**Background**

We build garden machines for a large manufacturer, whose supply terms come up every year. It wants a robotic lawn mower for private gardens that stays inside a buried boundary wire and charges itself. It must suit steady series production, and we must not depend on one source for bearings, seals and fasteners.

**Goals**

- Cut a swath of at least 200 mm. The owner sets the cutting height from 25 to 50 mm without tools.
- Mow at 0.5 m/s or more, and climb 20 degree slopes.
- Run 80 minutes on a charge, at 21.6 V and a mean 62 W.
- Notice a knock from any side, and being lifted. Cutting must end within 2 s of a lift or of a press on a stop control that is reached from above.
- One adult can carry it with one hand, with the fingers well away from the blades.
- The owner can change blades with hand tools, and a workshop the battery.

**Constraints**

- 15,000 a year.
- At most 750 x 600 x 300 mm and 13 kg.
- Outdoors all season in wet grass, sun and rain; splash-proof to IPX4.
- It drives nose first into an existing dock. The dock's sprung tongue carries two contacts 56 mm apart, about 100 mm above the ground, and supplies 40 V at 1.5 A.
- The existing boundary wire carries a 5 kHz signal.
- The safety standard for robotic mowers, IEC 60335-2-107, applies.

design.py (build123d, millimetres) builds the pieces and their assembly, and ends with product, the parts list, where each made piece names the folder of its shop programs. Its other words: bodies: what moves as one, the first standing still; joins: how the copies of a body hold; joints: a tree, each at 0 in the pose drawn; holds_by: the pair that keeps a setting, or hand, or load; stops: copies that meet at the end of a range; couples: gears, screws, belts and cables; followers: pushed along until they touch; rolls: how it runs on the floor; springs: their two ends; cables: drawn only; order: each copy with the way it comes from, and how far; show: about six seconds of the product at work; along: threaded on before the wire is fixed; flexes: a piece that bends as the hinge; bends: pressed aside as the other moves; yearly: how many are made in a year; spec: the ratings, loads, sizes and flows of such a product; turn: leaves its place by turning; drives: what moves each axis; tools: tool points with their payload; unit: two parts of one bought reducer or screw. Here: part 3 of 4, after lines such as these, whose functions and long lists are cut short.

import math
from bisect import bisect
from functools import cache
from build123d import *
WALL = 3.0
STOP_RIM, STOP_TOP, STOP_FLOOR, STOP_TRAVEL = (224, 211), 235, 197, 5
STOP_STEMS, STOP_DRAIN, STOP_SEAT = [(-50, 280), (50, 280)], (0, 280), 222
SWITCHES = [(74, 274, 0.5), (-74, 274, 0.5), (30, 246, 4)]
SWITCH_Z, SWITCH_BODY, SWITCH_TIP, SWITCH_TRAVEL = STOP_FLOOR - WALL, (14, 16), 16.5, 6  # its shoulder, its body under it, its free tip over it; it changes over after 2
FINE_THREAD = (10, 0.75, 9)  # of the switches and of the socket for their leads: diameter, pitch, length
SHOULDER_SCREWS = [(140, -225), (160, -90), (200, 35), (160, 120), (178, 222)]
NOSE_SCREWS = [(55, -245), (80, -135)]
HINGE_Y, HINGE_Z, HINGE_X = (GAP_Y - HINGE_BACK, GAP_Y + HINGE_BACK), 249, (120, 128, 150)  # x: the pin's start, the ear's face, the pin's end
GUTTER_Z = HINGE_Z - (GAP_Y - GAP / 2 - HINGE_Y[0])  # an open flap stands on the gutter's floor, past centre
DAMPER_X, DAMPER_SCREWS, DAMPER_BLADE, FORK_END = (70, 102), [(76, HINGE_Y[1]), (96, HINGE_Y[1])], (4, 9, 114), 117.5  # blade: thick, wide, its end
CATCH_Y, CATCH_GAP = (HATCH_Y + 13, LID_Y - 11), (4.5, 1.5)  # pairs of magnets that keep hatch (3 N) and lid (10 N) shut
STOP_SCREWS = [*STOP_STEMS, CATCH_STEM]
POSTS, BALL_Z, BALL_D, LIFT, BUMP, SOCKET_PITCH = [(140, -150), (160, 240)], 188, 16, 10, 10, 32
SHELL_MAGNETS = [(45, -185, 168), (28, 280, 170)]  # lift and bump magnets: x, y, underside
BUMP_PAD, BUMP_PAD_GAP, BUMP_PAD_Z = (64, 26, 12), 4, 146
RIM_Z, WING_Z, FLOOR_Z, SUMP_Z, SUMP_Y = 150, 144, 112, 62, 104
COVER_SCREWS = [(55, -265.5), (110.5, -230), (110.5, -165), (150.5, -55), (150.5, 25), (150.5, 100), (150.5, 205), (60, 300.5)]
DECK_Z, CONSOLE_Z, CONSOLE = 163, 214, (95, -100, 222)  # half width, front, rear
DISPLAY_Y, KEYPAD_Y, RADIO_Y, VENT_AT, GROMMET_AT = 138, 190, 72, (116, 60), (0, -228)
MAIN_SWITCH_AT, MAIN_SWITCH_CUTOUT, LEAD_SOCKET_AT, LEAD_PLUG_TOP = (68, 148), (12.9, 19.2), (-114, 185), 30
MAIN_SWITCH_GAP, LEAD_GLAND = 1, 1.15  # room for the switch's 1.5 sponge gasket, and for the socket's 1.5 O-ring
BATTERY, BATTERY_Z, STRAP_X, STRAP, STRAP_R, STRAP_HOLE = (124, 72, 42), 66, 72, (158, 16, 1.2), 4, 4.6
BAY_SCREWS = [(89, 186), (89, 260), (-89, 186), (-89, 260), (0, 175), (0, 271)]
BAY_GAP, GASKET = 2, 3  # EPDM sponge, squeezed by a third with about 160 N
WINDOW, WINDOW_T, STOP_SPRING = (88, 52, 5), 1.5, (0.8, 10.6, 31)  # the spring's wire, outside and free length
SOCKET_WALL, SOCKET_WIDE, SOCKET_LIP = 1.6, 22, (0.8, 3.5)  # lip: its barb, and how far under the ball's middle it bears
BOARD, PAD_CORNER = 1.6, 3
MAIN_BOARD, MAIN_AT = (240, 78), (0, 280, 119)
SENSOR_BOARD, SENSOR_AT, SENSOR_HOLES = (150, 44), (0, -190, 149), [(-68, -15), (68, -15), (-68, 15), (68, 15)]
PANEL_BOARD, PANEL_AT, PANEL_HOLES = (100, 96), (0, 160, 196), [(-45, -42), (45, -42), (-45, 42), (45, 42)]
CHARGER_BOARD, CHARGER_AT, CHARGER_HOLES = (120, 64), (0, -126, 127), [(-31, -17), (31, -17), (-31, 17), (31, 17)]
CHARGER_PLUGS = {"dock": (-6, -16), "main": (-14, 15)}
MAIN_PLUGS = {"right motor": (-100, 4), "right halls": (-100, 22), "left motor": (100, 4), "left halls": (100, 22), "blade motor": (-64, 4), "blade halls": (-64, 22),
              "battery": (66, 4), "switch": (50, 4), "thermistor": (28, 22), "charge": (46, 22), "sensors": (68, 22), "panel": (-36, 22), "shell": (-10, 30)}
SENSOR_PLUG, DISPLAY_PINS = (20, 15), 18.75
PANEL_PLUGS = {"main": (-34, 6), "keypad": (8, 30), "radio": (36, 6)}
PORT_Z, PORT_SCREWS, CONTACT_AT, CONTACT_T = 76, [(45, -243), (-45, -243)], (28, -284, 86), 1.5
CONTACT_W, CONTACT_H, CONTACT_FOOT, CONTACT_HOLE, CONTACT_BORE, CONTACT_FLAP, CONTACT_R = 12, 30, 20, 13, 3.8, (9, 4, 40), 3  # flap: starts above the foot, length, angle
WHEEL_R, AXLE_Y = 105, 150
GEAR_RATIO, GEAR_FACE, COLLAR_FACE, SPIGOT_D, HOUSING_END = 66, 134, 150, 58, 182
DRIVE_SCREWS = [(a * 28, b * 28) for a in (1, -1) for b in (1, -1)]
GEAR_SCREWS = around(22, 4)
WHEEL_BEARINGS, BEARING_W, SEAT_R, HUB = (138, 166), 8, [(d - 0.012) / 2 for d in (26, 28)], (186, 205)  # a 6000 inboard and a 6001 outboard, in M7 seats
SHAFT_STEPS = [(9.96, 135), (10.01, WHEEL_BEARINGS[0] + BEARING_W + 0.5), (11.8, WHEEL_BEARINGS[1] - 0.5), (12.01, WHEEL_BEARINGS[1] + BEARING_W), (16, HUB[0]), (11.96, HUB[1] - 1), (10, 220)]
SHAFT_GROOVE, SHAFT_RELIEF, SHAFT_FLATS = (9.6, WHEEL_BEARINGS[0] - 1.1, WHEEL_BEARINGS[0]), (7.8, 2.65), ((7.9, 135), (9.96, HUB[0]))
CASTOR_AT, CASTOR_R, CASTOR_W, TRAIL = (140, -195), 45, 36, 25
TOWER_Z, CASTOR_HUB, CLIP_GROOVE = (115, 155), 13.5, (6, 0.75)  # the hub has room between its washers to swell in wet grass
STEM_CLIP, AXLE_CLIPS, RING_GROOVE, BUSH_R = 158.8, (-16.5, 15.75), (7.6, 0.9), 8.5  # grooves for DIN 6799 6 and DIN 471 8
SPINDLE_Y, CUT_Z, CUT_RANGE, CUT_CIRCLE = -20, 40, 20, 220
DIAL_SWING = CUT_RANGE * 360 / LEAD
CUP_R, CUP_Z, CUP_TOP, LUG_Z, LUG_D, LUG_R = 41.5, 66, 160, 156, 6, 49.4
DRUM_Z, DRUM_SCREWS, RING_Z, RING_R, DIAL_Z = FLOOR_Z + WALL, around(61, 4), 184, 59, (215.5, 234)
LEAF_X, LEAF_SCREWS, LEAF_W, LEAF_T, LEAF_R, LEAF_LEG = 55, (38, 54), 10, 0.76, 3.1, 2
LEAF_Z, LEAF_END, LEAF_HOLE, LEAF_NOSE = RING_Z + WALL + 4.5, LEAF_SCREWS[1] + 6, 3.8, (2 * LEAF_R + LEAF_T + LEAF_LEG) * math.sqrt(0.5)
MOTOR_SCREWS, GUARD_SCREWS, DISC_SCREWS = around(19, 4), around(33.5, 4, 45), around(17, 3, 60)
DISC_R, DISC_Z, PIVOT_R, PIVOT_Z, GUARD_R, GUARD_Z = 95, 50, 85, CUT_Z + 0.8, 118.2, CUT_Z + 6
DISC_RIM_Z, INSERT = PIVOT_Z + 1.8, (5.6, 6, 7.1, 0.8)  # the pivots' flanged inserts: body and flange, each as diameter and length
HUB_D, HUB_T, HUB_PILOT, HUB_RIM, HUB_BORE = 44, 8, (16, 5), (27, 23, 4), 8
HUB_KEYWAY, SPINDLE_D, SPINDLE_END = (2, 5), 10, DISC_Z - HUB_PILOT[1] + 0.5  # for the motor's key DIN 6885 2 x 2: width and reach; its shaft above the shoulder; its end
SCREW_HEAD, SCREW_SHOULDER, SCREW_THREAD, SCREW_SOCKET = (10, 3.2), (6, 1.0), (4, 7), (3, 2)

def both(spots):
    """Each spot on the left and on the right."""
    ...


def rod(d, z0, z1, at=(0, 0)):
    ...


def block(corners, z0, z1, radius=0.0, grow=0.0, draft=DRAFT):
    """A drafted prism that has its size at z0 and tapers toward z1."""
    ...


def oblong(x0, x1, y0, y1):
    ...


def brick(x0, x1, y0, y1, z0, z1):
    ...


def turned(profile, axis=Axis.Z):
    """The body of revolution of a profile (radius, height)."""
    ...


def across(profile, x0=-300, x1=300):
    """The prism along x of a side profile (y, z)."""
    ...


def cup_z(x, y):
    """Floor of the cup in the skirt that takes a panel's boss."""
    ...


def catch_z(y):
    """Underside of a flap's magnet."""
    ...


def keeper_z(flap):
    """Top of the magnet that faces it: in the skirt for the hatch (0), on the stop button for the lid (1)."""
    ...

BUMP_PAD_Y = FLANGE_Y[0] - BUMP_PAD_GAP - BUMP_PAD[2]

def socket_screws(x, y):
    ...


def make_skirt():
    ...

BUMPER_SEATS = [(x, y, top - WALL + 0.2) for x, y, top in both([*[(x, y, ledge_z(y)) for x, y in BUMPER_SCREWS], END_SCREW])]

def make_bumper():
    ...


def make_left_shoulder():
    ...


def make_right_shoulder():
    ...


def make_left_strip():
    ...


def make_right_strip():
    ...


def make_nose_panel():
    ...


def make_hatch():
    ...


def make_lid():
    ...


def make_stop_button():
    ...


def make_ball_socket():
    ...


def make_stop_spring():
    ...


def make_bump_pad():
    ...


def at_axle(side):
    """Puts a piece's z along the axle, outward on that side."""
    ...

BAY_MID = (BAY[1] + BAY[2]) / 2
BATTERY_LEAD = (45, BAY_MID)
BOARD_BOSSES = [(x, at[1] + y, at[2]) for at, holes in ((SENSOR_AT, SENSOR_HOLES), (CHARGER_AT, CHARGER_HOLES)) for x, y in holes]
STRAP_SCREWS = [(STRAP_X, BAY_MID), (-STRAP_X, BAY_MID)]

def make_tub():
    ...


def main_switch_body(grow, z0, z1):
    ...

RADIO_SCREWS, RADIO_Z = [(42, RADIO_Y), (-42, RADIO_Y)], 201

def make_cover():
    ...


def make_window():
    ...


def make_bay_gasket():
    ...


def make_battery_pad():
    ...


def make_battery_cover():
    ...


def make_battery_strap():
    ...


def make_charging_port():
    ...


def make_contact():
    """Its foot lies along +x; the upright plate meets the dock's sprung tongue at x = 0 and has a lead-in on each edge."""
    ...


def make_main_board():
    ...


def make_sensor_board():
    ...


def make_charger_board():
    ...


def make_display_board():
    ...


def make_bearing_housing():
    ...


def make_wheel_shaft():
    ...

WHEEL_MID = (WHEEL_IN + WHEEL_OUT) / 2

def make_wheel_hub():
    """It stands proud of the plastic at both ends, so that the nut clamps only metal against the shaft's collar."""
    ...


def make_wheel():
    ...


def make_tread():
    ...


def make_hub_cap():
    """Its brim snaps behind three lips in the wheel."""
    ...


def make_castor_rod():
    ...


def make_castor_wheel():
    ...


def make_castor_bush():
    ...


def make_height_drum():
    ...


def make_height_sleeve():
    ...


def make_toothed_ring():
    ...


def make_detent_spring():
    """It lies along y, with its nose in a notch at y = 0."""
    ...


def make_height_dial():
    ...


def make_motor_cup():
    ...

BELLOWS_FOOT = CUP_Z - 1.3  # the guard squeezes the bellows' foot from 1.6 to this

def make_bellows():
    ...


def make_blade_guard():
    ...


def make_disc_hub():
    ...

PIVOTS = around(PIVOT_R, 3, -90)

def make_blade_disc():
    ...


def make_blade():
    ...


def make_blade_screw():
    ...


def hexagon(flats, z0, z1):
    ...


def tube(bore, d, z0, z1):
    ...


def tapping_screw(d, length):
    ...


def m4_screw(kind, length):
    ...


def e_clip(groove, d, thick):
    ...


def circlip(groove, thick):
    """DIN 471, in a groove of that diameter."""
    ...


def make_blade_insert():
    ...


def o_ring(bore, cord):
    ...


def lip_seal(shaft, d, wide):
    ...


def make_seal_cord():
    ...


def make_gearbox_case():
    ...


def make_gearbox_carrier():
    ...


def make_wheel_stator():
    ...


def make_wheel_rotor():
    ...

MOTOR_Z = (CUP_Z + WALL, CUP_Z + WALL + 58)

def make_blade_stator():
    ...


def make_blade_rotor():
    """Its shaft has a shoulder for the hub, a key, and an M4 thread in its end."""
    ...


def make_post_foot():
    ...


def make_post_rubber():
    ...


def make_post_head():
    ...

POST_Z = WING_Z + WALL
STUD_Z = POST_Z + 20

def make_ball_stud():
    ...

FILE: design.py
def make_damper_case():
    """It lies along x about its middle, with its foot on z = 0."""
    half, axis = (DAMPER_X[1] - DAMPER_X[0]) / 2, HINGE_Z - GUTTER_Z
    along = lambda d, x0, x1: Solid.make_cylinder(d / 2, x1 - x0, Plane((x0, 0, axis), z_dir=(1, 0, 0)))
    return (brick(-half, half, -6, 6, 0, axis) + along(12, -half, half)).cut(along(9.1, 2 - half, half), *[rod(4, 0, 9, (x - DAMPER_X[0] - half, 0)) for x, _ in DAMPER_SCREWS])


def make_damper_shaft():
    (thick, wide, end), half, axis = DAMPER_BLADE, (DAMPER_X[1] - DAMPER_X[0]) / 2, HINGE_Z - GUTTER_Z
    tip = end - DAMPER_X[0] - half
    shaft = Solid.make_cylinder(wide / 2, tip + half - 2.1, Plane((2.1 - half, 0, axis), z_dir=(1, 0, 0)))
    return shaft.cut(*[brick(half + 0.5, tip, s * thick / 2, s * wide, 0, 2 * axis) for s in (1, -1)])


PLUG_LEADS = [(4.5, 2.5), (2.5, -3)]  # power and thermistor: diameter and place


def make_battery_plug():
    return brick(-6, 6, -4.5, 4.5, -6, 6).cut(*[rod(d + 0.2, -6, 6, (x, 0)) for d, x in PLUG_LEADS])


def make_battery():
    x, y, z = (v / 2 for v in BATTERY)
    return block(oblong(-x, x, -y, y), 0, 2 * z, 8, draft=0) - Pos(BATTERY_LEAD[0], 0, 2 * z) * brick(-5.98, 5.98, -4.48, 4.48, -6, 6)


def make_display():
    """It has seven pins at the rear and the backlight's two at the front, so it goes into the board one way only."""
    return brick(-40, 40, -21, 21, 4, 12.4).fuse(*[brick(-1.27 * pins, 1.27 * pins, y - 1.25, y + 1.25, 0, 4) for pins, y in ((7, DISPLAY_PINS), (2, -DISPLAY_PINS))])


def make_keypad():
    keys = [rod(11, 0.8, 1.4, (x, y)) for x in (-45, -27, -9, 9, 27, 45) for y in (-8, 9)]
    return block(oblong(-62, 62, -19, 19), 0, 0.8, 6, draft=0).fuse(*keys)


def make_radio():
    x = RADIO_SCREWS[0][0]
    return block(oblong(-35, 35, -22, 22), -12, 2, 3, draft=0).fuse(block(oblong(-x - 6, x + 6, -7, 7), -2, 0, 3, draft=0)).cut(*[rod(3.9, -3, 1, (s * x, 0)) for s in (1, -1)])


def make_vent():
    return turned([(3, -5), (5.7, -5), (6.4, -3.6), (6, -WALL), (6, 0), (9, 0), (9, 3), (7, 4.5), (0, 4.5), (0, 2), (3, 2)])


def make_switch_case():
    """Its shoulder is at z = 0, and its leads leave toward -y."""
    (d, deep), (thread_d, _, length) = SWITCH_BODY, FINE_THREAD
    return (rod(d, -deep, 0) + rod(thread_d, 0, length)).cut(rod(6.1, -4, length), rod(8.2, -6 - SWITCH_TRAVEL, -4))


def make_switch_plunger():
    return turned([(0, -6), (4, -6), (4, -4), (3, -4), (3, SWITCH_TIP - 0.6), (2.4, SWITCH_TIP), (0, SWITCH_TIP)])


def main_switch_bezel(z0, z1):
    x, y = (v / 2 for v in MAIN_SWITCH_CUTOUT)
    return block(oblong(-x, x, -y, y), z0, z1, 0.5, 2.5, 0)


def make_main_switch():
    """The panel's face is at z = 0; two barbs catch under it."""
    y, top = MAIN_SWITCH_CUTOUT[1] / 2, MAIN_SWITCH_GAP + 2
    barbs = across([(-y, -WALL), (-y - 0.5, -WALL), (0.1 - y, -8), (y - 0.1, -8), (y + 0.5, -WALL)], -4, 4)
    boot = across([(-8.5, top), (8.5, top), (8, top + 4), (0, top + 2), (-8, top + 1.5)], -5.5, 5.5)
    return main_switch_body(-0.05, -13, top).fuse(main_switch_bezel(MAIN_SWITCH_GAP, top), boot, barbs, brick(-4, 4, -5, 5, -19, -13))


def make_main_switch_gasket():
    return main_switch_bezel(0, 1.5 * MAIN_SWITCH_GAP) - main_switch_body(0, -1, 3)


def make_lead_socket():
    return hexagon(16, 0, 3).fuse(rod(FINE_THREAD[0], -FINE_THREAD[2], 0), rod(8, 3, 10)) - tube(10.4, 14.4, 0, LEAD_GLAND)


def make_lead_plug():
    return turned([(4, 3), (5.5, 3), (5.5, LEAD_PLUG_TOP - 6), (4.5, LEAD_PLUG_TOP), (0, LEAD_PLUG_TOP), (0, 10.5), (4, 10.5)])


def make_grommet():
    return turned([(0, -1.5), (5.2, -1.5), (5.7, 0), (5, 0), (5, WALL), (7, WALL), (6.5, WALL + 2), (0, WALL + 2)]).cut(*[rod(2.2, -2, WALL + 3, (x, 0)) for x in (-1.6, 1.6)])


# ---- Places ----
def down(x, y, z):
    """The place of a screw that is driven downward, or of any part that stands upright."""
    return Location((x, y, z))


def up(x, y, z):
    return Location((x, y, z), (180, 0, 0))


AXLES = [at_axle(1), at_axle(-1)]
CASTORS = [Location(s) for s in both([CASTOR_AT])]
SPINDLE = Location((0, SPINDLE_Y))
ALL_POSTS = both(POSTS)
PANEL_SCREWS = both(SHOULDER_SCREWS + NOSE_SCREWS)
DAMPERS = [Location((s * sum(DAMPER_X) / 2, HINGE_Y[1], GUTTER_Z), (0, 0, 90 - 90 * s)) for s in (1, -1)]
BLADES = [SPINDLE * Location((x, y, 0), (0, 0, math.degrees(math.atan2(y, x)))) for x, y in PIVOTS]


def on_axle(x):
    """A place on a castor's axle."""
    return Location((x, TRAIL, CASTOR_R), (0, 90, 0))


if __name__ == "__main__":
    t42, t35, t29 = tapping_screw(4.2, 13), tapping_screw(3.5, 9.5), tapping_screw(2.9, 9.5)
    housing, shaft, wheel, tread, cap = make_bearing_housing(), make_wheel_shaft(), make_wheel(), make_tread(), make_hub_cap()
    case, carrier, sun, stator, rotor = make_gearbox_case(), make_gearbox_carrier(), tube(5, 21.9, 84.5, 103.5), make_wheel_stator(), make_wheel_rotor()
    castor_rod, castor_wheel, bush, clip6, washer8 = make_castor_rod(), make_castor_wheel(), make_castor_bush(), e_clip(6, 12, 0.7), tube(8.4, 16, 0, 1.6)
    foot, rubber, head, stud, ball_socket = make_post_foot(), make_post_rubber(), make_post_head(), make_ball_stud(), make_ball_socket()
    contact, blade, blade_screw, insert, magnet = make_contact(), make_blade(), make_blade_screw(), tube(4, 5, -6, 0), rod(10, 0, 3)
    hinge_pin = turned([(0, 0), (1.6, 0), (2, 0.4), (2, 29.6), (1.6, 30), (0, 30)])
    nut6, nut10 = hexagon(10, 0, 5.2) + rod(9.4, 5.2, 7) - rod(6, 0, 7), hexagon(16, 0, 8.4) + rod(14, 8.4, 11.4) - rod(10, 0, 11.4)
    bonded_seal, blade_insert, damper_case, damper_shaft = tube(4.1, 7.2, 0, 1), make_blade_insert(), make_damper_case(), make_damper_shaft()
    wheel_hub, switch_case, switch_plunger, nut10_fine = make_wheel_hub(), make_switch_case(), make_switch_plunger(), hexagon(16, 0, 5) - rod(10, 0, 5)
    assembly = Compound(children=[
        Location() * make_tub(),  # Tub-1
        Location() * make_seal_cord(),  # Seal cord-1
        Location() * make_cover(),  # Cover-1
        *[down(*s, RIM_Z + WALL) * t42 for s in both(COVER_SCREWS)],  # Cover screw
        down(0, DISPLAY_Y, CONSOLE_Z - WINDOW_T) * make_window(),  # Window-1
        down(0, KEYPAD_Y, CONSOLE_Z - 0.8) * make_keypad(),  # Keypad-1
        down(*VENT_AT, DECK_Z) * make_vent(),  # Vent-1
        down(*MAIN_SWITCH_AT, CONSOLE_Z) * make_main_switch(),  # Main switch-1
        down(*MAIN_SWITCH_AT, CONSOLE_Z) * make_main_switch_gasket(),  # Main switch gasket-1
        down(*LEAD_SOCKET_AT, DECK_Z + LEAD_GLAND / 2) * o_ring(10.5, 1.5),  # Lead socket O-ring-1
        down(*LEAD_SOCKET_AT, DECK_Z) * make_lead_socket(),  # Lead socket-1
        up(*LEAD_SOCKET_AT, DECK_Z - WALL) * nut10_fine,  # Lead socket nut-1
        down(*LEAD_SOCKET_AT, DECK_Z) * make_lead_plug(),  # Lead plug-1
        down(*GROMMET_AT, FLOOR_Z) * make_grommet(),  # Grommet-1
        Location(MAIN_AT, (90, 0, 0)) * make_main_board(),  # Main board-1
        down(*SENSOR_AT) * make_sensor_board(),  # Sensor board-1
        down(*CHARGER_AT) * make_charger_board(),  # Charger board-1
        *[down(x, y, z + BOARD) * t29 for x, y, z in BOARD_BOSSES],  # Board screw
        down(*PANEL_AT) * make_display_board(),  # Display board-1
        *[down(*PANEL_AT) * up(*s, 0) * t29 for s in PANEL_HOLES],  # Display board screw
        down(0, DISPLAY_Y, PANEL_AT[2] + BOARD) * make_display(),  # Display-1
        down(0, RADIO_Y, RADIO_Z) * make_radio(),  # Radio module-1
        *[up(*s, RADIO_Z - 2) * t35 for s in RADIO_SCREWS],  # Radio screw
        down(0, BAY_MID, BATTERY_Z) * make_battery(),  # Battery-1
        down(*BATTERY_LEAD, BATTERY_Z + BATTERY[2]) * make_battery_plug(),  # Battery plug-1
        down(0, BAY_MID, BATTERY_Z + BATTERY[2]) * make_battery_pad(),  # Battery pad-1
        down(0, BAY_MID, BATTERY_Z - STRAP[2]) * make_battery_strap(),  # Battery strap-1
        *[up(*s, BATTERY_Z - STRAP[2]) * t42 for s in STRAP_SCREWS],  # Strap screw
        down(0, BAY_MID, SUMP_Z - BAY_GAP) * make_bay_gasket(),  # Bay gasket-1
        Location() * make_battery_cover(),  # Battery cover-1
        *[up(*s, SUMP_Z) * insert for s in BAY_SCREWS],  # Bay insert
        *[up(*s, SUMP_Z - BAY_GAP - WALL) * m4_screw("pan", 10) for s in BAY_SCREWS],  # Bay screw
        Location() * make_charging_port(),  # Charging port-1
        *[up(*s, FLOOR_Z - WALL) * t42 for s in PORT_SCREWS],  # Port screw
        *[Location(s, (0, 0, 0 if s[0] > 0 else 180)) * contact for s in both([CONTACT_AT])],  # Contact
        *[down(*s) * t35 for s in both([(CONTACT_AT[0] + CONTACT_HOLE, CONTACT_AT[1], CONTACT_AT[2] + CONTACT_T)])],  # Contact screw
        *[a * housing for a in AXLES],  # Bearing housing
        *[a * down(0, 0, COLLAR_FACE - 1.7) * o_ring(57.5, 2.5) for a in AXLES],  # Housing O-ring
        *[a * down(*s, COLLAR_FACE + 4) * t42 for a in AXLES for s in DRIVE_SCREWS],  # Housing screw
        *[a * case for a in AXLES],  # Gearbox case
        *[a * carrier for a in AXLES],  # Gearbox carrier
        *[a * sun for a in AXLES],  # Gearbox sun
        *[a * stator for a in AXLES],  # Wheel motor stator
        *[a * rotor for a in AXLES],  # Wheel motor rotor
        *[a * down(*s, GEAR_FACE + WALL) * bonded_seal for a in AXLES for s in GEAR_SCREWS],  # Gearbox screw seal
        *[a * down(*s, GEAR_FACE + WALL + 1) * m4_screw("cap", 10) for a in AXLES for s in GEAR_SCREWS],  # Gearbox screw
        *[a * down(0, 0, WHEEL_BEARINGS[0]) * tube(15.7, 26, 0, BEARING_W) for a in AXLES],  # Inboard bearing outer
        *[a * down(0, 0, WHEEL_BEARINGS[0]) * tube(10, 15.1, 0, BEARING_W) for a in AXLES],  # Inboard bearing inner
        *[a * down(0, 0, WHEEL_BEARINGS[1]) * tube(17.7, 28, 0, BEARING_W) for a in AXLES],  # Wheel bearing outer
        *[a * down(0, 0, WHEEL_BEARINGS[1]) * tube(12, 17.1, 0, BEARING_W) for a in AXLES],  # Wheel bearing inner
        *[a * down(0, 0, HOUSING_END - 7) * lip_seal(16, 28, 7) for a in AXLES],  # Wheel seal
        *[a * shaft for a in AXLES],  # Wheel shaft
        *[a * down(0, 0, SHAFT_GROOVE[1] + 0.05) * circlip(SHAFT_GROOVE[0], 1) for a in AXLES],  # Shaft clip
        *[a * wheel_hub for a in AXLES],  # Wheel hub
        *[a * wheel for a in AXLES],  # Wheel
        *[a * tread for a in AXLES],  # Tread
        *[a * down(0, 0, HUB[1]) * tube(10.5, 20, 0, 2) for a in AXLES],  # Wheel washer
        *[a * down(0, 0, HUB[1] + 2) * nut10 for a in AXLES],  # Wheel nut
        *[a * cap for a in AXLES],  # Hub cap
        *[c * castor_rod for c in CASTORS],  # Castor rod
        *[c * on_axle(0) * castor_wheel for c in CASTORS],  # Castor wheel
        *[c * down(0, 0, TOWER_Z[0]) * tube(13.1, 22, 0, 7) for c in CASTORS],  # Castor bearing outer
        *[c * down(0, 0, TOWER_Z[0]) * tube(8, 12.5, 0, 7) for c in CASTORS],  # Castor bearing inner
        *[c * bush for c in CASTORS],  # Castor bush
        *[c * down(0, 0, STEM_CLIP - 1.6) * washer8 for c in CASTORS],  # Stem washer
        *[c * down(0, 0, STEM_CLIP + 0.05) * clip6 for c in CASTORS],  # Stem clip
        *[c * down(0, 0, TOWER_Z[0] - 0.8) * circlip(RING_GROOVE[0], 0.8) for c in CASTORS],  # Stem circlip
        *[c * on_axle(x) * washer8 for c in CASTORS for x in (AXLE_CLIPS[0] + CLIP_GROOVE[1], AXLE_CLIPS[1] - 1.6)],  # Axle washer
        *[c * on_axle(x + 0.025) * clip6 for c in CASTORS for x in AXLE_CLIPS],  # Axle clip
        SPINDLE * make_height_drum(),  # Height drum-1
        SPINDLE * down(0, 0, DRUM_Z - 1.7) * o_ring(93.5, 2.5),  # Drum O-ring-1
        *[SPINDLE * down(*s, DRUM_Z + WALL) * t42 for s in DRUM_SCREWS],  # Drum screw
        SPINDLE * make_height_sleeve(),  # Height sleeve-1
        SPINDLE * make_toothed_ring(),  # Toothed ring-1
        SPINDLE * down(LEAF_X, 0, LEAF_Z) * make_detent_spring(),  # Detent spring-1
        *[SPINDLE * down(LEAF_X, y, LEAF_Z + LEAF_T) * t35 for y in LEAF_SCREWS],  # Detent screw
        SPINDLE * down(0, 0, CONSOLE_Z + 1.8) * o_ring(19.6, 2),  # Dial O-ring-1
        SPINDLE * make_height_dial(),  # Height dial-1
        SPINDLE * down(0, 0, DIAL_Z[1]) * t42,  # Dial screw-1
        SPINDLE * make_motor_cup(),  # Motor cup-1
        SPINDLE * make_blade_stator(),  # Blade motor stator-1
        SPINDLE * make_blade_rotor(),  # Blade motor rotor-1
        *[SPINDLE * up(*s, CUP_Z) * bonded_seal for s in MOTOR_SCREWS],  # Motor screw seal
        *[SPINDLE * up(*s, CUP_Z - 1) * m4_screw("button", 10) for s in MOTOR_SCREWS],  # Motor screw
        SPINDLE * up(0, 0, CUP_Z - 0.5) * lip_seal(SPINDLE_D, 16, 5),  # Spindle seal-1
        SPINDLE * make_bellows(),  # Bellows-1
        SPINDLE * down(0, 0, FLOOR_Z - 6.3) * tube(105.8, 108.4, 0, 4.6),  # Bellows clamp-1
        SPINDLE * make_blade_guard(),  # Blade guard-1
        *[SPINDLE * up(*s, BELLOWS_FOOT - 2.6) * t42 for s in GUARD_SCREWS],  # Guard screw

        SPINDLE * down(0, 0, DISC_Z) * make_disc_hub(),  # Disc hub-1
        SPINDLE * up(0, 0, DISC_Z - HUB_PILOT[1]) * tube(4.3, 12, 0, 1),  # Hub washer-1
        SPINDLE * up(0, 0, DISC_Z - HUB_PILOT[1] - 1) * m4_screw("button", 10),  # Hub screw-1
        SPINDLE * make_blade_disc(),  # Blade disc-1
        *[SPINDLE * up(*s, DISC_Z - 3.5) * m4_screw("button", 10) for s in DISC_SCREWS],  # Disc screw
        *[b * down(0, 0, PIVOT_Z) * blade_insert for b in BLADES],  # Blade insert
        *[b * down(0, 0, CUT_Z - 0.1) * blade for b in BLADES],  # Blade
        *[b * up(0, 0, PIVOT_Z - SCREW_SHOULDER[1]) * blade_screw for b in BLADES],  # Blade screw
        *[down(*s, POST_Z) * foot for s in ALL_POSTS],  # Post foot
        *[down(*s, POST_Z) * rubber for s in ALL_POSTS],  # Post rubber
        *[down(*s, POST_Z) * head for s in ALL_POSTS],  # Post head
        *[up(*s, WING_Z) * tube(6.4, 12, 0, 1.6) for s in ALL_POSTS],  # Post washer
        *[up(*s, WING_Z - 1.6) * nut6 for s in ALL_POSTS],  # Post nut
        *[down(*s, STUD_Z) * stud for s in ALL_POSTS],  # Ball stud
        *[down(*s, BALL_Z + BALL_D / 2) * ball_socket for s in ALL_POSTS],  # Ball socket
        *[up(*s, BALL_Z + BALL_D / 2 - SOCKET_WALL) * t35 for post in ALL_POSTS for s in socket_screws(*post)],  # Socket screw
        Location() * make_skirt(),  # Skirt-1
        Location((0, BUMP_PAD_Y, BUMP_PAD_Z), (-90.6, 0, 0)) * make_bump_pad(),  # Bump pad-1
        Location() * make_bumper(),  # Bumper-1
        *[up(*s) * t42 for s in BUMPER_SEATS],  # Bumper screw
        Location() * make_left_shoulder(),  # Left shoulder-1
        Location() * make_right_shoulder(),  # Right shoulder-1
        Location() * make_left_strip(),  # Left strip-1
        Location() * make_right_strip(),  # Right strip-1
        Location() * make_nose_panel(),  # Nose panel-1
        *[up(x, y, cup_z(x, y) - 2.4) * t35 for x, y in PANEL_SCREWS],  # Panel screw
        *[d * damper_case for d in DAMPERS],  # Damper case
        *[d * damper_shaft for d in DAMPERS],  # Damper shaft
        *[up(*s, GUTTER_Z - 3) * m4_screw("pan", 10) for s in both(DAMPER_SCREWS)],  # Damper screw
        Location() * make_hatch(),  # Hatch-1
        Location() * make_lid(),  # Lid-1
        *[Location((s * HINGE_X[0], y, HINGE_Z), (0, 90 * s, 0)) * hinge_pin for y in HINGE_Y for s in (1, -1)],  # Hinge pin
        *[down(*s) * magnet for s in both(SHELL_MAGNETS)],  # Shell magnet
        *[down(0, y, catch_z(y)) * magnet for y in CATCH_Y],  # Catch magnet
        *[down(0, y, keeper_z(flap) - 3) * magnet for flap, y in enumerate(CATCH_Y)],  # Keeper magnet
        Location() * make_stop_button(),  # Stop button-1
        *[down(*s, STOP_FLOOR) * make_stop_spring() for s in STOP_STEMS],  # Stop spring
        *[up(*s, STOP_FLOOR - 3) * tube(4.3, 12, 0, 1) for s in STOP_SCREWS],  # Stop washer
        *[up(*s, STOP_FLOOR - 4) * t42 for s in STOP_SCREWS],  # Stop screw
        *[down(x, y, SWITCH_Z) * switch_case for x, y, _ in SWITCHES],  # Switch case
        *[down(x, y, SWITCH_Z - pressed) * switch_plunger for x, y, pressed in SWITCHES],  # Switch plunger
        *[down(x, y, STOP_FLOOR) * nut10_fine for x, y, _ in SWITCHES],  # Switch nut
    ])


# ---- The product ----
def made(name, material, finish, **words):
    return {name: {"folder": name.lower().replace(" ", "_"), "material": material, "finish": finish, **words}}


def bought(what, *names, **words):
    return {name: {"bought": what, **words} for name in names}


def copies(name, *numbers):
    """Copies by their numbers; a single range stands for all in it."""
    return [f"{name}-{k}" for n in numbers for k in (n if isinstance(n, range) else [n])]


def each(name, count):
    return copies(name, range(1, count + 1))


def thread(male, d, pitch, start, end):
    return {"male": male, "d": d, "pitch": pitch, "from": list(start), "to": list(end)}


def put(names, way=None, travel=30, **words):
    step = {"put": [names] if isinstance(names, str) else names, **words}
    return {**step, "from": list(way), "travel": travel} if way else step


def cable(d, colour, *points, start=(0, 0, 1), end=(0, 1, 0), first=()):
    """A cable through points on the chassis; first names other bodies for its first points."""
    ways = [start, *[tuple(round(v, 2) for v in (Vector(b) - Vector(a)).normalized()) for a, b in zip(points, points[2:])], end]
    return {"d": d, "finish": colour + " rubber", "through": [[first[k] if k < len(first) else "chassis", list(p), list(w)] for k, (p, w) in enumerate(zip(points, ways))]}


def plug(name, back=0):
    """The mouth of a socket on the main board, or a point before it."""
    x, y = MAIN_PLUGS[name]
    return (x, MAIN_AT[1] - BOARD - 8 - back, MAIN_AT[2] + y)


def charger_plug(name, rise=0, dx=0, dy=0):
    """The mouth of a socket on the charger board, or a point near it."""
    x, y = CHARGER_PLUGS[name]
    return (x + dx, CHARGER_AT[1] + y + dy, CHARGER_AT[2] + BOARD + 9 + rise)


WHITE, GREY, BLACK = "#efede6 plastic", "#45474a plastic", "#17181a plastic"
ABOVE, BELOW = (0, 0, 1), (0, 0, -1)
SIDES = [(1, "left", 1), (2, "right", -1)]
GEARMOTOR = "brushless motor 24 V 25 W with Hall sensors and planetary gearbox 66:1, 52 mm"
BLADE_MOTOR = "brushless motor 24 V 56 W with Hall sensors and two ball bearings, 57 mm"
BUFFER = "waisted rubber buffer 20 x 15, 60 Shore A, M6 stud and M6 nut"
DAMPER = "spring rotary damper 12 mm with foot, 0.25 N m"
SWITCH = "sealed plunger switch, changeover with positive opening, 6 mm travel, 2 N, M10 x 0.75, IP67, with moulded lead"
SWITCH_JOINTS = ("left stop switch", "right stop switch", "lid switch")
FLAP_OPEN, SHELL_LIFT = 90, 1.45


def drive_steps(n, side, s):
    """No bearing is pressed through its balls: the outboard one goes onto the shaft by its inner ring and into the housing by its outer, the inboard one by both rings at once."""
    out, within = (s, 0, 0), (-s, 0, 0)
    inboard, outboard = [[f"{name} bearing {ring}-{n}" for ring in ("outer", "inner")] for name in ("Inboard", "Wheel")]
    gearmotor = [f"{part}-{n}" for part in ("Gearbox case", "Gearbox carrier", "Gearbox sun", "Wheel motor stator", "Wheel motor rotor")]
    steps = [put(f"Bearing housing-{n}"), {"group": side + " shaft", "steps": [put(f"Wheel shaft-{n}"), put(outboard, within, 55)]}, put(f"@{side} shaft", out, 70), put(inboard, within), put(f"Shaft clip-{n}", within),
             put(f"Wheel seal-{n}", out, 50), put(gearmotor, within), *[put(copies(name, range(4 * n - 3, 4 * n + 1)), out, 60) for name in ("Gearbox screw seal", "Gearbox screw")], put(f"Housing O-ring-{n}", within, 130)]
    return [{"group": side + " drive", "steps": steps}, put(f"@{side} drive", out, 130), put(copies("Housing screw", range(4 * n - 3, 4 * n + 1)), out)]


def castor_steps(n, side, s):
    a, b = 2 * n - 1, 2 * n
    steps = [put(f"Castor rod-{n}"), put(f"Axle clip-{b}", ABOVE, 15), put(f"Axle washer-{b}", (-1, 0, 0), 40), put(f"Castor wheel-{n}", (-1, 0, 0), 45),
             put(f"Axle washer-{a}", (-1, 0, 0)), put(f"Axle clip-{a}", ABOVE, 15), put(f"Stem circlip-{n}", ABOVE, 55)]
    return [put([f"Castor bearing outer-{n}", f"Castor bearing inner-{n}"], BELOW), put(f"Castor bush-{n}", ABOVE), {"group": side + " castor", "steps": steps},
            put(f"@{side} castor", BELOW, 70), put(f"Stem washer-{n}", ABOVE), put(f"Stem clip-{n}", (-1, 0, 0), 15)]


def wheel_steps(n, side, s):
    out = (s, 0, 0)
    return [{"group": side + " wheel", "steps": [put(f"Wheel hub-{n}"), put(f"Wheel-{n}", out, 40), put(f"Tread-{n}", in_place="poured")]}, put(f"@{side} wheel", out, 50),
            put(f"Wheel washer-{n}", out), put(f"Wheel nut-{n}", out), put(f"Hub cap-{n}", out)]


def flap_steps(name, n):
    steps = [put(f"{name}-1"), put(f"Hinge pin-{2 * n - 1}", (1, 0, 0), 40), put(f"Hinge pin-{2 * n}", (-1, 0, 0), 40), put(f"Catch magnet-{n}", BELOW)]
    return [{"group": name, "steps": steps}, put(f"@{name}", ABOVE, 50)]


product = {
    "name": "Robotic lawn mower",
    "yearly": 15000,
    "pieces": {
        **made("Skirt", "ASA", GREY), **made("Bumper", "ASA", GREY),
        **made("Left shoulder", "ASA", WHITE), **made("Right shoulder", "ASA", WHITE), **made("Nose panel", "ASA", WHITE), **made("Hatch", "ASA", WHITE), **made("Lid", "ASA", WHITE),
        **made("Left strip", "ASA", "#123f9c plastic"), **made("Right strip", "ASA", "#123f9c plastic"), **made("Stop button", "ASA", "#c8201c plastic"),
        **made("Stop spring", "stainless steel 304", "stainless steel"), **made("Ball socket", "acetal (POM)", "white plastic", flexible=True), **made("Bump pad", "foam", "#c9b27c plastic"),
        **made("Tub", "PP-GF30", BLACK), **made("Cover", "ABS", "#2a2c2f plastic"), **made("Window", "PC", "clear"),
        **made("Battery cover", "PP-GF30", BLACK), **made("Bay gasket", "foam", "black rubber"), **made("Battery pad", "foam", "black rubber"), **made("Battery strap", "stainless steel 304", "stainless steel"),
        **made("Charging port", "PP-GF30", "#0a0a0b plastic"), **made("Contact", "phosphor bronze", "nickel"),
        **made("Main board", "FR4", "green"), **made("Sensor board", "FR4", "green"), **made("Charger board", "FR4", "green"), **made("Display board", "FR4", "green"),
        **made("Bearing housing", "aluminium A380", "aluminium"), **made("Wheel hub", "brass C360", "brass"),
        **made("Wheel shaft", "stainless steel 303", "stainless steel", threads=[thread(True, 10, 1.5, (0, 0, SHAFT_STEPS[-1][1]), (0, 0, SHAFT_STEPS[-2][1] + SHAFT_RELIEF[1]))]),
        **made("Wheel", "PP-GF30", "#2a2c2f plastic"), **made("Tread", "TPE", "black rubber"), **made("Hub cap", "PP", GREY),
        **made("Castor rod", "stainless steel 304", "stainless steel"), **made("Castor wheel", "PA6", BLACK), **made("Castor bush", "acetal (POM)", "white plastic"),
        **made("Height drum", "PA6-GF30", BLACK), **made("Height sleeve", "acetal (POM)", "white plastic"), **made("Toothed ring", "acetal (POM)", GREY),
        **made("Detent spring", "stainless spring steel 301", "stainless steel", flexible=True), **made("Height dial", "ASA", "#c8201c plastic"),
        **made("Motor cup", "PA6-GF30", BLACK), **made("Bellows", "rubber EPDM", "black rubber"), **made("Blade guard", "PP-GF30", BLACK),
        **made("Disc hub", "aluminium 6061-T6", "aluminium"), **made("Blade disc", "PA6-GF30", "#2a2c2f plastic"), **made("Blade", "stainless steel 420", "stainless steel"),
        **made("Blade screw", "stainless steel 304", "stainless steel", threads=[thread(True, 4, 0.7, (0, 0, -SCREW_SHOULDER[1] - SCREW_THREAD[1]), (0, 0, -SCREW_SHOULDER[1]))]),
        **bought("TAPPING 4.2x13", "Cover screw", "Strap screw", "Port screw", "Housing screw", "Drum screw", "Dial screw", "Guard screw", "Bumper screw", "Stop screw", finish="stainless steel"),
        **bought("TAPPING 3.5x9.5", "Radio screw", "Detent screw", "Socket screw", "Panel screw", "Contact screw", finish="stainless steel"),
        **bought("TAPPING 2.9x9.5", "Board screw", "Display board screw"),
        **bought("ISO7045 M4x10", "Bay screw", "Damper screw", finish="stainless steel"), **bought("ISO4762 M4x10", "Gearbox screw", finish="stainless steel"),
        # These screws, the gearboxes' screws, the ball studs and the blade screws go in with medium thread lock.
        **bought("ISO7380 M4x10", "Motor screw", "Disc screw", "Hub screw", finish="stainless steel"),
        **bought("INSERT M4x6", "Bay insert"), **bought("flanged heat-set insert M4, knurled, for a 5.6 hole", "Blade insert", material="brass C360", finish="brass", threads=[thread(False, 4, 0.7, (0, 0, INSERT[3]), (0, 0, INSERT[3] + INSERT[1]))]),
        **bought("grooved pin ISO 8741, 4 x 30", "Hinge pin", material="stainless steel 303", finish="stainless steel"),
        # Magnets are grade N42, all with the north pole down.
        **bought("MAGNET 10x3", "Shell magnet", "Catch magnet", "Keeper magnet"),
        **bought("ISO7089 M10", "Wheel washer"), **bought("ISO7040 M10", "Wheel nut"), **bought("ISO7089 M8", "Stem washer", "Axle washer"),
        **bought("ISO7089 M6", "Post washer"), **bought("ISO7040 M6", "Post nut"), **bought("wide washer DIN 9021, 4.3 x 12 x 1", "Stop washer", "Hub washer", material="stainless steel 304", finish="stainless steel"),
        **bought("circlip DIN 471, 10 x 1", "Shaft clip", material="spring steel", finish="blackened steel", flexible=True),
        **bought("DIN6799 6", "Stem clip", "Axle clip"), **bought("circlip DIN 471, 8 x 0.8", "Stem circlip", material="stainless spring steel 301", finish="stainless steel", flexible=True),
        **bought("bonded seal M4, 4.1 x 7.2 x 1, stainless with NBR lip", "Gearbox screw seal", "Motor screw seal", material="stainless steel 304", finish="stainless steel"),
        **bought("sealed ball bearing 6001-2RS, 12 x 28 x 8", "Wheel bearing outer", "Wheel bearing inner", material="bearing steel 100Cr6", finish="steel"),
        **bought("sealed ball bearing 6000-2RS, 10 x 26 x 8", "Inboard bearing outer", "Inboard bearing inner", material="bearing steel 100Cr6", finish="steel"),
        **bought("sealed ball bearing 608-2RS, 8 x 22 x 7", "Castor bearing outer", "Castor bearing inner", material="bearing steel 100Cr6", finish="steel"),
        **bought("ORING 57.5x2.5", "Housing O-ring"), **bought("ORING 93.5x2.5", "Drum O-ring"), **bought("ORING 19.6x2", "Dial O-ring"), **bought("ORING 10.5x1.5", "Lead socket O-ring"),
        **bought("lip seal 16 x 28 x 7, NBR", "Wheel seal", material="rubber NBR", finish="black rubber"), **bought("lip seal 10 x 16 x 5, NBR", "Spindle seal", material="rubber NBR", finish="black rubber"),
        **bought("EPDM sponge cord 4 mm", "Seal cord", material="foam", finish="black rubber"), **bought("grommet for two leads in a 10 mm hole, EPDM", "Grommet", material="rubber EPDM", finish="black rubber"),
        **bought("band clip 4.6 mm wide, PA6", "Bellows clamp", material="PA6", finish=BLACK, flexible=True),
        **bought("snap-in vent with PTFE membrane, 12 mm", "Vent", material="PA6", finish=GREY, grams=2),
        **bought(BUFFER, "Post foot", material="mild steel S235", finish="zinc steel", threads=[thread(True, 6, 1, (0, 0, 0), (0, 0, -12))]), **bought(BUFFER, "Post rubber", material="rubber NR", finish="black rubber"),
        **bought(BUFFER, "Post head", material="mild steel S235", finish="zinc steel", threads=[thread(False, 6, 1, (0, 0, 20), (0, 0, 13))]),
        **bought("ball stud 16 mm with long neck, M6, stainless", "Ball stud", material="stainless steel 304", finish="stainless steel", threads=[thread(True, 6, 1, (0, 0, 0), (0, 0, -6))]),
        **bought(DAMPER, "Damper case", material="zinc", finish="zinc steel", grams=40, threads=[thread(False, 4, 0.7, (x - sum(DAMPER_X) / 2, 0, 0), (x - sum(DAMPER_X) / 2, 0, 9)) for x, _ in DAMPER_SCREWS]),
        **bought(DAMPER, "Damper shaft", material="zinc", finish="zinc steel", grams=10),
        **bought(GEARMOTOR, "Gearbox case", material="steel C45", finish="zinc steel", grams=410, threads=[thread(False, 4, 0.7, (*s, GEAR_FACE), (*s, GEAR_FACE - 10)) for s in GEAR_SCREWS]),
        **bought(GEARMOTOR, "Gearbox carrier", material="steel C45", finish="steel", grams=85), **bought(GEARMOTOR, "Gearbox sun", material="steel C45", finish="steel", grams=35),
        **bought(GEARMOTOR, "Wheel motor stator", material="steel C45", finish="blackened steel", grams=250), **bought(GEARMOTOR, "Wheel motor rotor", material="steel C45", finish="steel", grams=90),
        **bought(BLADE_MOTOR, "Blade motor stator", material="steel C45", finish="aluminium", grams=450, threads=[thread(False, 4, 0.7, (*s, MOTOR_Z[0]), (*s, MOTOR_Z[0] + 9)) for s in MOTOR_SCREWS]),
        **bought(BLADE_MOTOR, "Blade motor rotor", material="steel C45", finish="stainless steel", grams=170, threads=[thread(False, 4, 0.7, (0, 0, SPINDLE_END), (0, 0, SPINDLE_END + 11))]),
        **bought("lithium-ion battery 21.6 V 3.8 Ah, 6s2p 18650, with protection board, fuse and thermistor", "Battery", material="ABS", finish="#1d2a44 plastic", grams=700),
        **bought("keyed four-pole plug with latch, 10 A", "Battery plug", material="PA6", finish=BLACK, grams=3),
        **bought(SWITCH, "Switch case", material="PBT-GF30", finish=BLACK, grams=10, threads=[thread(True, *FINE_THREAD[:2], (0, 0, 0), (0, 0, FINE_THREAD[2]))]),
        **bought(SWITCH, "Switch plunger", material="acetal (POM)", finish="white plastic", grams=1), **bought("ISO4035 M10x0.75", "Switch nut", "Lead socket nut", finish="stainless steel"),
        **bought("snap-in rocker switch with sealing boot, double pole, 10 A 24 V, IP65", "Main switch", material="PA6", finish="black rubber", grams=8),
        **bought("EPDM sponge panel gasket for a 13 x 19 rocker switch, 1.5 thick", "Main switch gasket", material="foam", finish="black rubber"),
        **bought("keyed six-pole panel socket M8 with lead, IP67", "Lead socket", material="brass C360", finish="nickel", grams=9,
                 threads=[thread(True, *FINE_THREAD[:2], (0, 0, 0), (0, 0, -FINE_THREAD[2])), thread(True, 8, 1, (0, 0, 3), (0, 0, 10))]),
        **bought("keyed six-pole plug M8, moulded onto the switches' leads, IP67", "Lead plug", material="PA6", finish=BLACK, grams=8, threads=[thread(False, 8, 1, (0, 0, 3), (0, 0, 10.5))]),
        **bought("graphic LCD module 128 x 64, 3.3 V", "Display", material="glass", finish="#8d9a86 plastic", grams=40),
        **bought("membrane keypad, 12 keys, self-adhesive, with a seven-way flat tail of 1 mm pitch", "Keypad", material="PET", finish="#6d7074 plastic", grams=6),
        **bought("4G, Bluetooth and satellite radio module with antennas, 5 V 2 W", "Radio module", material="ABS", finish=GREY, grams=120),
    },
    "bodies": {
        "chassis": ["Tub-1"],
        **{f"{side} wheel": [f"{name}-{n}" for name in ("Wheel shaft", "Gearbox carrier", "Shaft clip", "Wheel hub", "Wheel", "Tread", "Wheel washer", "Wheel nut", "Hub cap", "Inboard bearing inner", "Wheel bearing inner")] for n, side, _ in SIDES},
        **{f"{side} rotor": [f"Wheel motor rotor-{n}", f"Gearbox sun-{n}"] for n, side, _ in SIDES},
        **{f"{side} castor": [f"Castor rod-{n}", f"Castor bearing inner-{n}", f"Stem washer-{n}", f"Stem clip-{n}", f"Stem circlip-{n}"] + [c for name in ("Axle washer", "Axle clip") for c in copies(name, 2 * n - 1, 2 * n)] for n, side, _ in SIDES},
        **{f"{side} castor wheel": [f"Castor wheel-{n}"] for n, side, _ in SIDES},
        "dial": ["Height sleeve-1", "Toothed ring-1", "Height dial-1", "Dial screw-1"],
        "cutter": ["Motor cup-1", "Blade motor stator-1", "Spindle seal-1", "Blade guard-1", *each("Motor screw", 4), *each("Motor screw seal", 4), *each("Guard screw", 4)],
        "disc": ["Blade motor rotor-1", "Disc hub-1", "Hub washer-1", "Hub screw-1", "Blade disc-1", *each("Disc screw", 3), *each("Blade insert", 3), *each("Blade screw", 3)],
        **{f"blade {n}": [f"Blade-{n}"] for n in (1, 2, 3)},
        "post rubber": ["Post rubber-1"],
        "post heads": each("Post head", 4) + each("Ball stud", 4),
        "shell": ["Skirt-1", "Bumper-1", "Left shoulder-1", "Right shoulder-1", "Left strip-1", "Right strip-1", "Nose panel-1", *each("Bumper screw", len(BUMPER_SEATS)), *each("Panel screw", len(PANEL_SCREWS)),
                  *each("Ball socket", 4), *each("Socket screw", 8), "Bump pad-1", *each("Switch case", 3), *each("Switch nut", 3),
                  *each("Shell magnet", 4), *each("Stop spring", 2), "Keeper magnet-1", *each("Damper case", 2), *each("Damper screw", 4)],
        "hatch": ["Hatch-1", "Catch magnet-1", *copies("Hinge pin", 1, 2)],
        "lid": ["Lid-1", "Catch magnet-2", *copies("Hinge pin", 3, 4), *each("Damper shaft", 2)],
        "stop button": ["Stop button-1", "Keeper magnet-2", *each("Stop washer", 3), *each("Stop screw", 3)],
        **{name: [f"Switch plunger-{n}"] for n, name in enumerate(SWITCH_JOINTS, 1)},
    },
    "joins": [
        ["Window-1", "Cover-1", "glue"], ["Keypad-1", "Cover-1", "glue"], ["Vent-1", "Cover-1", "snap"], ["Grommet-1", "Tub-1", "snap"], ["Display-1", "Display board-1", "solder"],
        ["Left strip-1", "Skirt-1", "glue"], ["Right strip-1", "Skirt-1", "glue"], ["Bump pad-1", "Skirt-1", "glue"], ["Battery pad-1", "Battery-1", "glue"], ["Main switch-1", "Cover-1", "snap"],
        ["Spindle seal-1", "Motor cup-1", "press"], ["Bellows clamp-1", "Bellows-1", "clamp"], ["Bellows-1", "Tub-1", "clamp"],
        ["Catch magnet-1", "Hatch-1", "glue"], ["Catch magnet-2", "Lid-1", "glue"], ["Keeper magnet-2", "Stop button-1", "glue"], *[[c, "Skirt-1", "glue"] for c in each("Shell magnet", 4) + ["Keeper magnet-1"]],
        *[[c, "Tub-1", "press"] for c in each("Bay insert", 6)], *[[c, "Blade disc-1", "press"] for c in each("Blade insert", 3)],
        ["Battery plug-1", "Battery-1", "press"],
        *[[c, "Tub-1", "press"] for c in each("Castor bearing outer", 2) + each("Castor bush", 2)], *[[f"Hinge pin-{n}", "Hatch-1" if n < 3 else "Lid-1", "press"] for n in (1, 2, 3, 4)],
        *[j for n in (1, 2) for j in ([f"Wheel-{n}", f"Wheel hub-{n}", "overmould"], [f"Tread-{n}", f"Wheel-{n}", "overmould"], [f"Hub cap-{n}", f"Wheel-{n}", "snap"], [f"Wheel seal-{n}", f"Bearing housing-{n}", "press"], [f"Shaft clip-{n}", f"Wheel shaft-{n}", "snap"],
                                       [f"Stem clip-{n}", f"Castor rod-{n}", "snap"], [f"Stem circlip-{n}", f"Castor rod-{n}", "snap"])],
        *[j for n in (1, 2) for name in ("Inboard", "Wheel") for j in ([f"{name} bearing outer-{n}", f"Bearing housing-{n}", "press"], [f"{name} bearing inner-{n}", f"Wheel shaft-{n}", "press"])],
        *[[f"Axle clip-{k}", f"Castor rod-{(k + 1) // 2}", "snap"] for k in (1, 2, 3, 4)],
    ],
    "joints": [
        *[j for _, side, s in SIDES for j in (
            {"name": f"{side} wheel", "type": "hinge", "on": "chassis", "moves": f"{side} wheel", "at": [s * WHEEL_MID, AXLE_Y, WHEEL_R], "axis": [1, 0, 0]},
            {"name": f"{side} rotor", "type": "hinge", "on": "chassis", "moves": f"{side} rotor", "at": [s * 60, AXLE_Y, WHEEL_R], "axis": [1, 0, 0]},
            {"name": f"{side} swivel", "type": "hinge", "on": "chassis", "moves": f"{side} castor", "at": [s * CASTOR_AT[0], CASTOR_AT[1], TOWER_Z[0]], "axis": [0, 0, 1]},
            {"name": f"{side} castor wheel", "type": "hinge", "on": f"{side} castor", "moves": f"{side} castor wheel", "at": [s * CASTOR_AT[0], CASTOR_AT[1] + TRAIL, CASTOR_R], "axis": [1, 0, 0]})],
        {"name": "dial", "type": "hinge", "on": "chassis", "moves": "dial", "at": [0, SPINDLE_Y, RING_Z], "axis": [0, 0, 1], "range": [-DIAL_SWING, DIAL_SWING], "holds_by": ["Detent spring-1", "Toothed ring-1"]},
        {"name": "cutting height", "type": "slide", "on": "chassis", "moves": "cutter", "at": [0, SPINDLE_Y, FLOOR_Z], "axis": [0, 0, 1], "range": [-CUT_RANGE, CUT_RANGE]},
        {"name": "spindle", "type": "hinge", "on": "cutter", "moves": "disc", "at": [0, SPINDLE_Y, CUP_Z], "axis": [0, 0, 1]},
        *[{"name": f"blade {n}", "type": "hinge", "on": "disc", "moves": f"blade {n}", "at": [x, SPINDLE_Y + y, CUT_Z], "axis": [0, 0, 1]} for n, (x, y) in enumerate(PIVOTS, 1)],
        {"name": "bump", "type": "slide", "on": "chassis", "moves": "post rubber", "at": [*POSTS[0], POST_Z + 7.5], "axis": [0, 1, 0], "range": [-BUMP, BUMP], "flexes": "Post rubber-1"},
        {"name": "side bump", "type": "slide", "on": "post rubber", "moves": "post heads", "at": [*POSTS[0], POST_Z + 7.5], "axis": [1, 0, 0], "range": [-BUMP, BUMP], "flexes": "Post rubber-1"},
        {"name": "lift", "type": "turn-slide", "on": "post heads", "moves": "shell", "at": [0, POSTS[1][1], BALL_Z], "axis": [0, 0, 1], "about": [-1, 0, 0], "range": {"slide": [0, LIFT], "turn": [0, SHELL_LIFT]}, "holds_by": "hand"},
        # A push on its rear edge lifts the hatch off its magnet; open, it stands past centre.
        {"name": "hatch", "type": "hinge", "on": "shell", "moves": "hatch", "at": [0, HINGE_Y[0], HINGE_Z], "axis": [-1, 0, 0], "range": [0, FLAP_OPEN], "holds_by": "hand"},
        # Shut, the magnets hold the lid with 10 N against the 5 N of dampers and switch. The stop button draws them apart, to 1.8 N, and the dampers raise the lid and keep it open.
        {"name": "lid", "type": "hinge", "on": "shell", "moves": "lid", "at": [0, HINGE_Y[1], HINGE_Z], "axis": [1, 0, 0], "range": [0, FLAP_OPEN], "holds_by": ["Damper case-1", "Damper shaft-1"]},
        {"name": "stop", "type": "slide", "on": "shell", "moves": "stop button", "at": [0, STOP_STEMS[0][1], STOP_FLOOR], "axis": [0, 0, -1], "range": [0, STOP_TRAVEL]},
        *[{"name": name, "type": "slide", "on": "shell", "moves": name, "at": [x, y, SWITCH_Z], "axis": [0, 0, -1], "range": [-pressed, SWITCH_TRAVEL - pressed]} for name, (x, y, pressed) in zip(SWITCH_JOINTS, SWITCHES)],
    ],
    "stops": [
        *[{"joint": "dial", "at": s * DIAL_SWING, "between": ["Motor cup-1", "Height sleeve-1"]} for s in (1, -1)],
        {"joint": "stop", "at": 0, "between": ["Stop washer-1", "Skirt-1"]}, {"joint": "stop", "at": STOP_TRAVEL, "between": ["Stop button-1", "Skirt-1"]},
        *[{"joint": j, "at": s * BUMP, "between": ["Skirt-1", "Cover-1"]} for j in ("bump", "side bump") for s in (1, -1)],
        *[{"joint": flap.lower(), "at": at, "between": [f"{flap}-1", "Skirt-1"]} for flap in ("Hatch", "Lid") for at in (0, FLAP_OPEN)],
        {"joint": "lift.turn", "at": 0, "between": ["Ball stud-1", "Skirt-1"]}, {"joint": "lift.turn", "at": SHELL_LIFT, "between": ["Ball stud-1", "Ball socket-1"]},
        {"joint": "lift.slide", "at": 0, "between": ["Ball stud-3", "Skirt-1"]}, {"joint": "lift.slide", "at": LIFT, "between": ["Ball stud-3", "Ball socket-3"]},
    ],
    "couples": [
        *[{"follows": f"{side} rotor", "drive": f"{side} wheel", "ratio": GEAR_RATIO, "between": [f"Gearbox sun-{n}", f"Gearbox carrier-{n}"], "unit": True} for n, side, _ in SIDES],
    ],
    "followers": [{"joint": "cutting height", "between": ["Motor cup-1", "Height sleeve-1"], "toward": -1},
                  *[{"joint": name, "between": [f"Switch plunger-{n}", "Lid-1" if n == 3 else "Stop button-1"], "toward": -1} for n, name in enumerate(SWITCH_JOINTS, 1)]],
    "drives": [
        *[{"joint": f"{side} wheel", "by": [f"Wheel motor stator-{n}", f"Wheel motor rotor-{n}"], "rated": 3.5, "peak": 5, "speed": 300} for n, side, _ in SIDES],
        {"joint": "spindle", "by": ["Blade motor stator-1", "Blade motor rotor-1"], "rated": 0.24, "peak": 0.37, "speed": 13200},
    ],
    "tools": [{"on": "Blade disc-1", "at": [0, SPINDLE_Y, CUT_Z], "payload_kg": 0}],
    "rolls": {"along": [0, -1, 0], "wheels": [[f"{side} wheel", f"Tread-{n}"] for n, side, _ in SIDES] + [[f"{side} castor wheel", f"Castor wheel-{n}"] for n, side, _ in SIDES]},
    "bends": [["Detent spring-1", "Toothed ring-1"], ["Bump pad-1", "Tub-1"], ["Bump pad-1", "Cover-1"]],
    "springs": [{"copy": f"Stop spring-{n}", "from": ["shell", [*s, STOP_FLOOR]], "to": ["stop button", [*s, STOP_SEAT]]} for n, s in enumerate(STOP_STEMS, 1)]
    + [{"copy": "Bellows-1", "from": ["chassis", [0, SPINDLE_Y, FLOOR_Z - 0.5]], "to": ["cutter", [0, SPINDLE_Y, BELLOWS_FOOT]]}],
    # Rails: 21.6 V, 6.5 A and 9.5 A peak from the battery through the main board's 10 A fuse and one pole of the main switch under the lid; 40 V, 1.5 A from the dock's contacts to the charger board, and 25.2 V, 2.1 A from there through the other pole, so that the mower is dead when switched off, docked or not; 12 V, 0.15 A, 5 V, 1 A and 3.3 V, 0.3 A from the main board's converters.
    # Wheel motors (1.5 A, limited at 2.1 A) and blade motor (3.2 A, limited at 5 A): a controller and three half bridges each on the main board, a three-core lead, and a five-core lead for the Hall sensors. All brake electrically.
    # Stop button and lid: three switches that ride on the shell, each with a two-core lead to one plug on the cover. Two loops run through the shut lid's switch and one stop switch each.
    # A press, an open lid or a broken lead clears a latch on the main board, which cuts all drivers' enable lines until the controller sets it again after the start keys; the controller brakes.
    # Bump and lift: a three-axis Hall sensor under each of the shell's four magnets, two on the main board and two on the sensor board. These and the front boundary coils: by a six-core lead.
    # Lifted by its handle, the mower tips onto its nose, and the main board's tilt sensor halts the drives.
    # Charger: its five-core lead also brings the dock's voltage and the charging current to the controller, which ends the charge at 0.2 A by the enable core.
    # Display, keypad and rear boundary coil: on the display board, by a four-core lead; the radio module hangs on that board. The keypad's tail goes round its rear edge to a latching socket underneath.
    # Battery and thermistor: two leads on one plug, with a loop that lets the pack out; the leads to cover and shell have one that lets these off. There is no fan; the vent lets the sealed room breathe.
    "cables": [
        *[cable(d, colour, (s * x, AXLE_Y, WHEEL_R + 21), (s * (x + 8), AXLE_Y + 18, z), (s * (x + 42), AXLE_Y + 60, z - 3), plug(f"{side} {what}", 22), plug(f"{side} {what}"))
          for _, side, s in SIDES for d, colour, what, x, z in ((4, "yellow", "motor", 50, 142), (3.2, "blue", "halls", 40, 148))],
        *[cable(d, colour, (x, SPINDLE_Y + y, MOTOR_Z[1]), (x - 2, SPINDLE_Y + 3 * y, 160), (-28, SPINDLE_Y + y, 186), (-48, SPINDLE_Y + y, 199), (-72 + y, SPINDLE_Y + 12, 188), (-78 + y, 25, 160),
                (-76 + y, 110, z + 4), (-72 + y, 200, z), plug(what, 22), plug(what), first=["cutter"]) for d, colour, what, x, y, z in ((4, "yellow", "blade motor", -16, -3, 136), (3.2, "blue", "blade halls", -16, 3, 143))],
        *[cable(d, colour, *[(BATTERY_LEAD[0] + dx, BAY_MID, BATTERY_Z + BATTERY[2] + rise) for rise in (-6, 2, 13)], (BATTERY_LEAD[0] + dx, BAY_MID - 8, z - 4), (BATTERY_LEAD[0] - 2, BAY_MID - 28, z), (24, BAY_MID - 43, z), (4, BAY_MID - 24, z),
                (18, BAY_MID + 2, z), (MAIN_PLUGS[what][0] - 14, BAY_MID + 18, z - 5), plug(what)) for (d, dx), colour, what, z in zip(PLUG_LEADS, ("red", "green"), ("battery", "thermistor"), (140, 148))],
        cable(3.6, "grey", (SENSOR_PLUG[0], SENSOR_AT[1] + SENSOR_BOARD[1] / 2, SENSOR_AT[2] + 5), (45, -145, 147), (92, -112, 134), (128, -50, 131), (129, 45, 131), (120, 105, 141), (112, 175, 143), plug("sensors", 30), plug("sensors"), start=(0, 1, 0)),
        *[cable(2.2, colour, (s * (CONTACT_AT[0] + CONTACT_HOLE), CONTACT_AT[1] + 3, CONTACT_AT[2] + CONTACT_T + 1.2), (s * 36, -268, 95), (s * 12, -269, 102), (s * 1.6, -256, 102), (s * 1.6, -238, 100), *[(s * 1.6, GROMMET_AT[1], FLOOR_Z + z) for z in (-4, 0, 4, 8)],
                (s * 1.6, -205, 133), (s * 1.8 - 3, -168, 140), charger_plug("dock", 10, 2 * s, -9), charger_plug("dock", 0, 2 * s), start=(0, 1, 0.3), end=(0, 0, -1)) for s, colour in ((-1, "red"), (1, "black"))],
        cable(4, "orange", charger_plug("main"), charger_plug("main", 12, -14), (-64, -108, 143), (-108, -85, 131), (-128, -50, 130), (-128, 0, 130), (-128, 38, 130), (-125, 60, 130), (-104, 78, 130), (-60, 95, 128), (0, 130, 128), (15, 205, 124), (32, 238, 128), plug("charge", 14), plug("charge")),

        cable(4, "grey", (PANEL_PLUGS["main"][0], PANEL_AT[1] + PANEL_PLUGS["main"][1], PANEL_AT[2] - 7), (-31, 160, 174), (-22, 142, 168), (-16, 124, 163), (-15, 116, 149), (-16, 136, 138), (-26, 200, 138), plug("panel", 22), plug("panel"), start=(0, 0, -1)),
        cable(3, "black", (PANEL_PLUGS["radio"][0], PANEL_AT[1] + PANEL_PLUGS["radio"][1], PANEL_AT[2] - 7), (35, 152, 175), (28, 122, 183), (22, RADIO_Y + 22, RADIO_Z - 8), start=(0, 0, -1), end=(0, -1, 0)),
        cable(0.3, "grey", *[(PANEL_PLUGS["keypad"][0], y, z) for y, z in ((KEYPAD_Y + 4, CONSOLE_Z - 0.8), (KEYPAD_Y + 4.5, 209), (201, 205), (209, 203), (213, 196), (210, 188), (203, 189), (198, 194),
                                                                          (PANEL_AT[1] + PANEL_PLUGS["keypad"][1] + 3, PANEL_AT[2] - 1))], start=(0, 0, -1), end=(0, -1, 0)),
        cable(6, "red", (*MAIN_SWITCH_AT, CONSOLE_Z - 19), (69, 141, 180), (70, 126, 175), (72, 104, 173), (75, 90, 156), (77, 104, 139), (78, 130, 136), (74, 170, 135), (62, 206, 125), plug("switch", 26), plug("switch"), start=(0, 0, -1)),
        cable(3.6, "violet", (*LEAD_SOCKET_AT, DECK_Z - FINE_THREAD[2]), (-110, 178, 141), (-102, 162, 140), (-88, 150, 151), (-72, 154, 164), (-56, 180, 166), (-30, 214, 153), plug("shell", 22), plug("shell"), start=(0, 0, -1)),
        *[cable(2.4, "black", (x, y - SWITCH_BODY[0] / 2, SWITCH_Z - 10), (x - 8, y - 18 + 4 * (k == 2), z), (-90, 240, z), (-112, 256, z - 4), (-130, 244, z), (-126, 220, z + 16), (LEAD_SOCKET_AT[0] + dx, 200, 209),
                (LEAD_SOCKET_AT[0] + dx, LEAD_SOCKET_AT[1], DECK_Z + LEAD_PLUG_TOP), start=(0, -1, 0), end=(0, 0, -1), first=["shell"] * 3) for k, ((x, y, _), z, dx) in enumerate(zip(SWITCHES, (173, 181, 185), (-2.6, 0, 2.6)))],
    ],
    "order": [
        put("Tub-1"), put(each("Bay insert", 6), BELOW), put("Grommet-1", ABOVE, 60),
        *[put([f"Post {part}-{n}" for part in ("foot", "rubber", "head")], ABOVE) for n in (1, 2, 3, 4)], put(each("Post washer", 4), BELOW, 100), put(each("Post nut", 4), BELOW, 100), put(each("Ball stud", 4), ABOVE),
        # cutting unit
        put("Drum O-ring-1", ABOVE, 60), put("Height drum-1", ABOVE, 70), put(each("Drum screw", 4), ABOVE, 90), put("Height sleeve-1", ABOVE, 90),
        {"group": "motor cup", "steps": [put("Motor cup-1"), put("Spindle seal-1", BELOW), put(["Blade motor stator-1", "Blade motor rotor-1"], ABOVE, 130), put(each("Motor screw seal", 4), BELOW), put(each("Motor screw", 4), BELOW)]},
        put("@motor cup", ABOVE, 160), put("Toothed ring-1", ABOVE, 70), put("Detent spring-1", ABOVE), put(each("Detent screw", 2), ABOVE),
        # running gear
        *[step for side in SIDES for step in drive_steps(*side) + castor_steps(*side)],
        # electrics
        put("Main board-1", ABOVE, 90), put(["Sensor board-1", "Charger board-1"], ABOVE, 40), put(each("Board screw", 8), ABOVE, 40),
        {"group": "port", "steps": [put("Charging port-1"), put(each("Contact", 2), ABOVE, 40), put(each("Contact screw", 2), ABOVE, 40)]}, put("@port", BELOW, 50), put(each("Port screw", 2), BELOW),
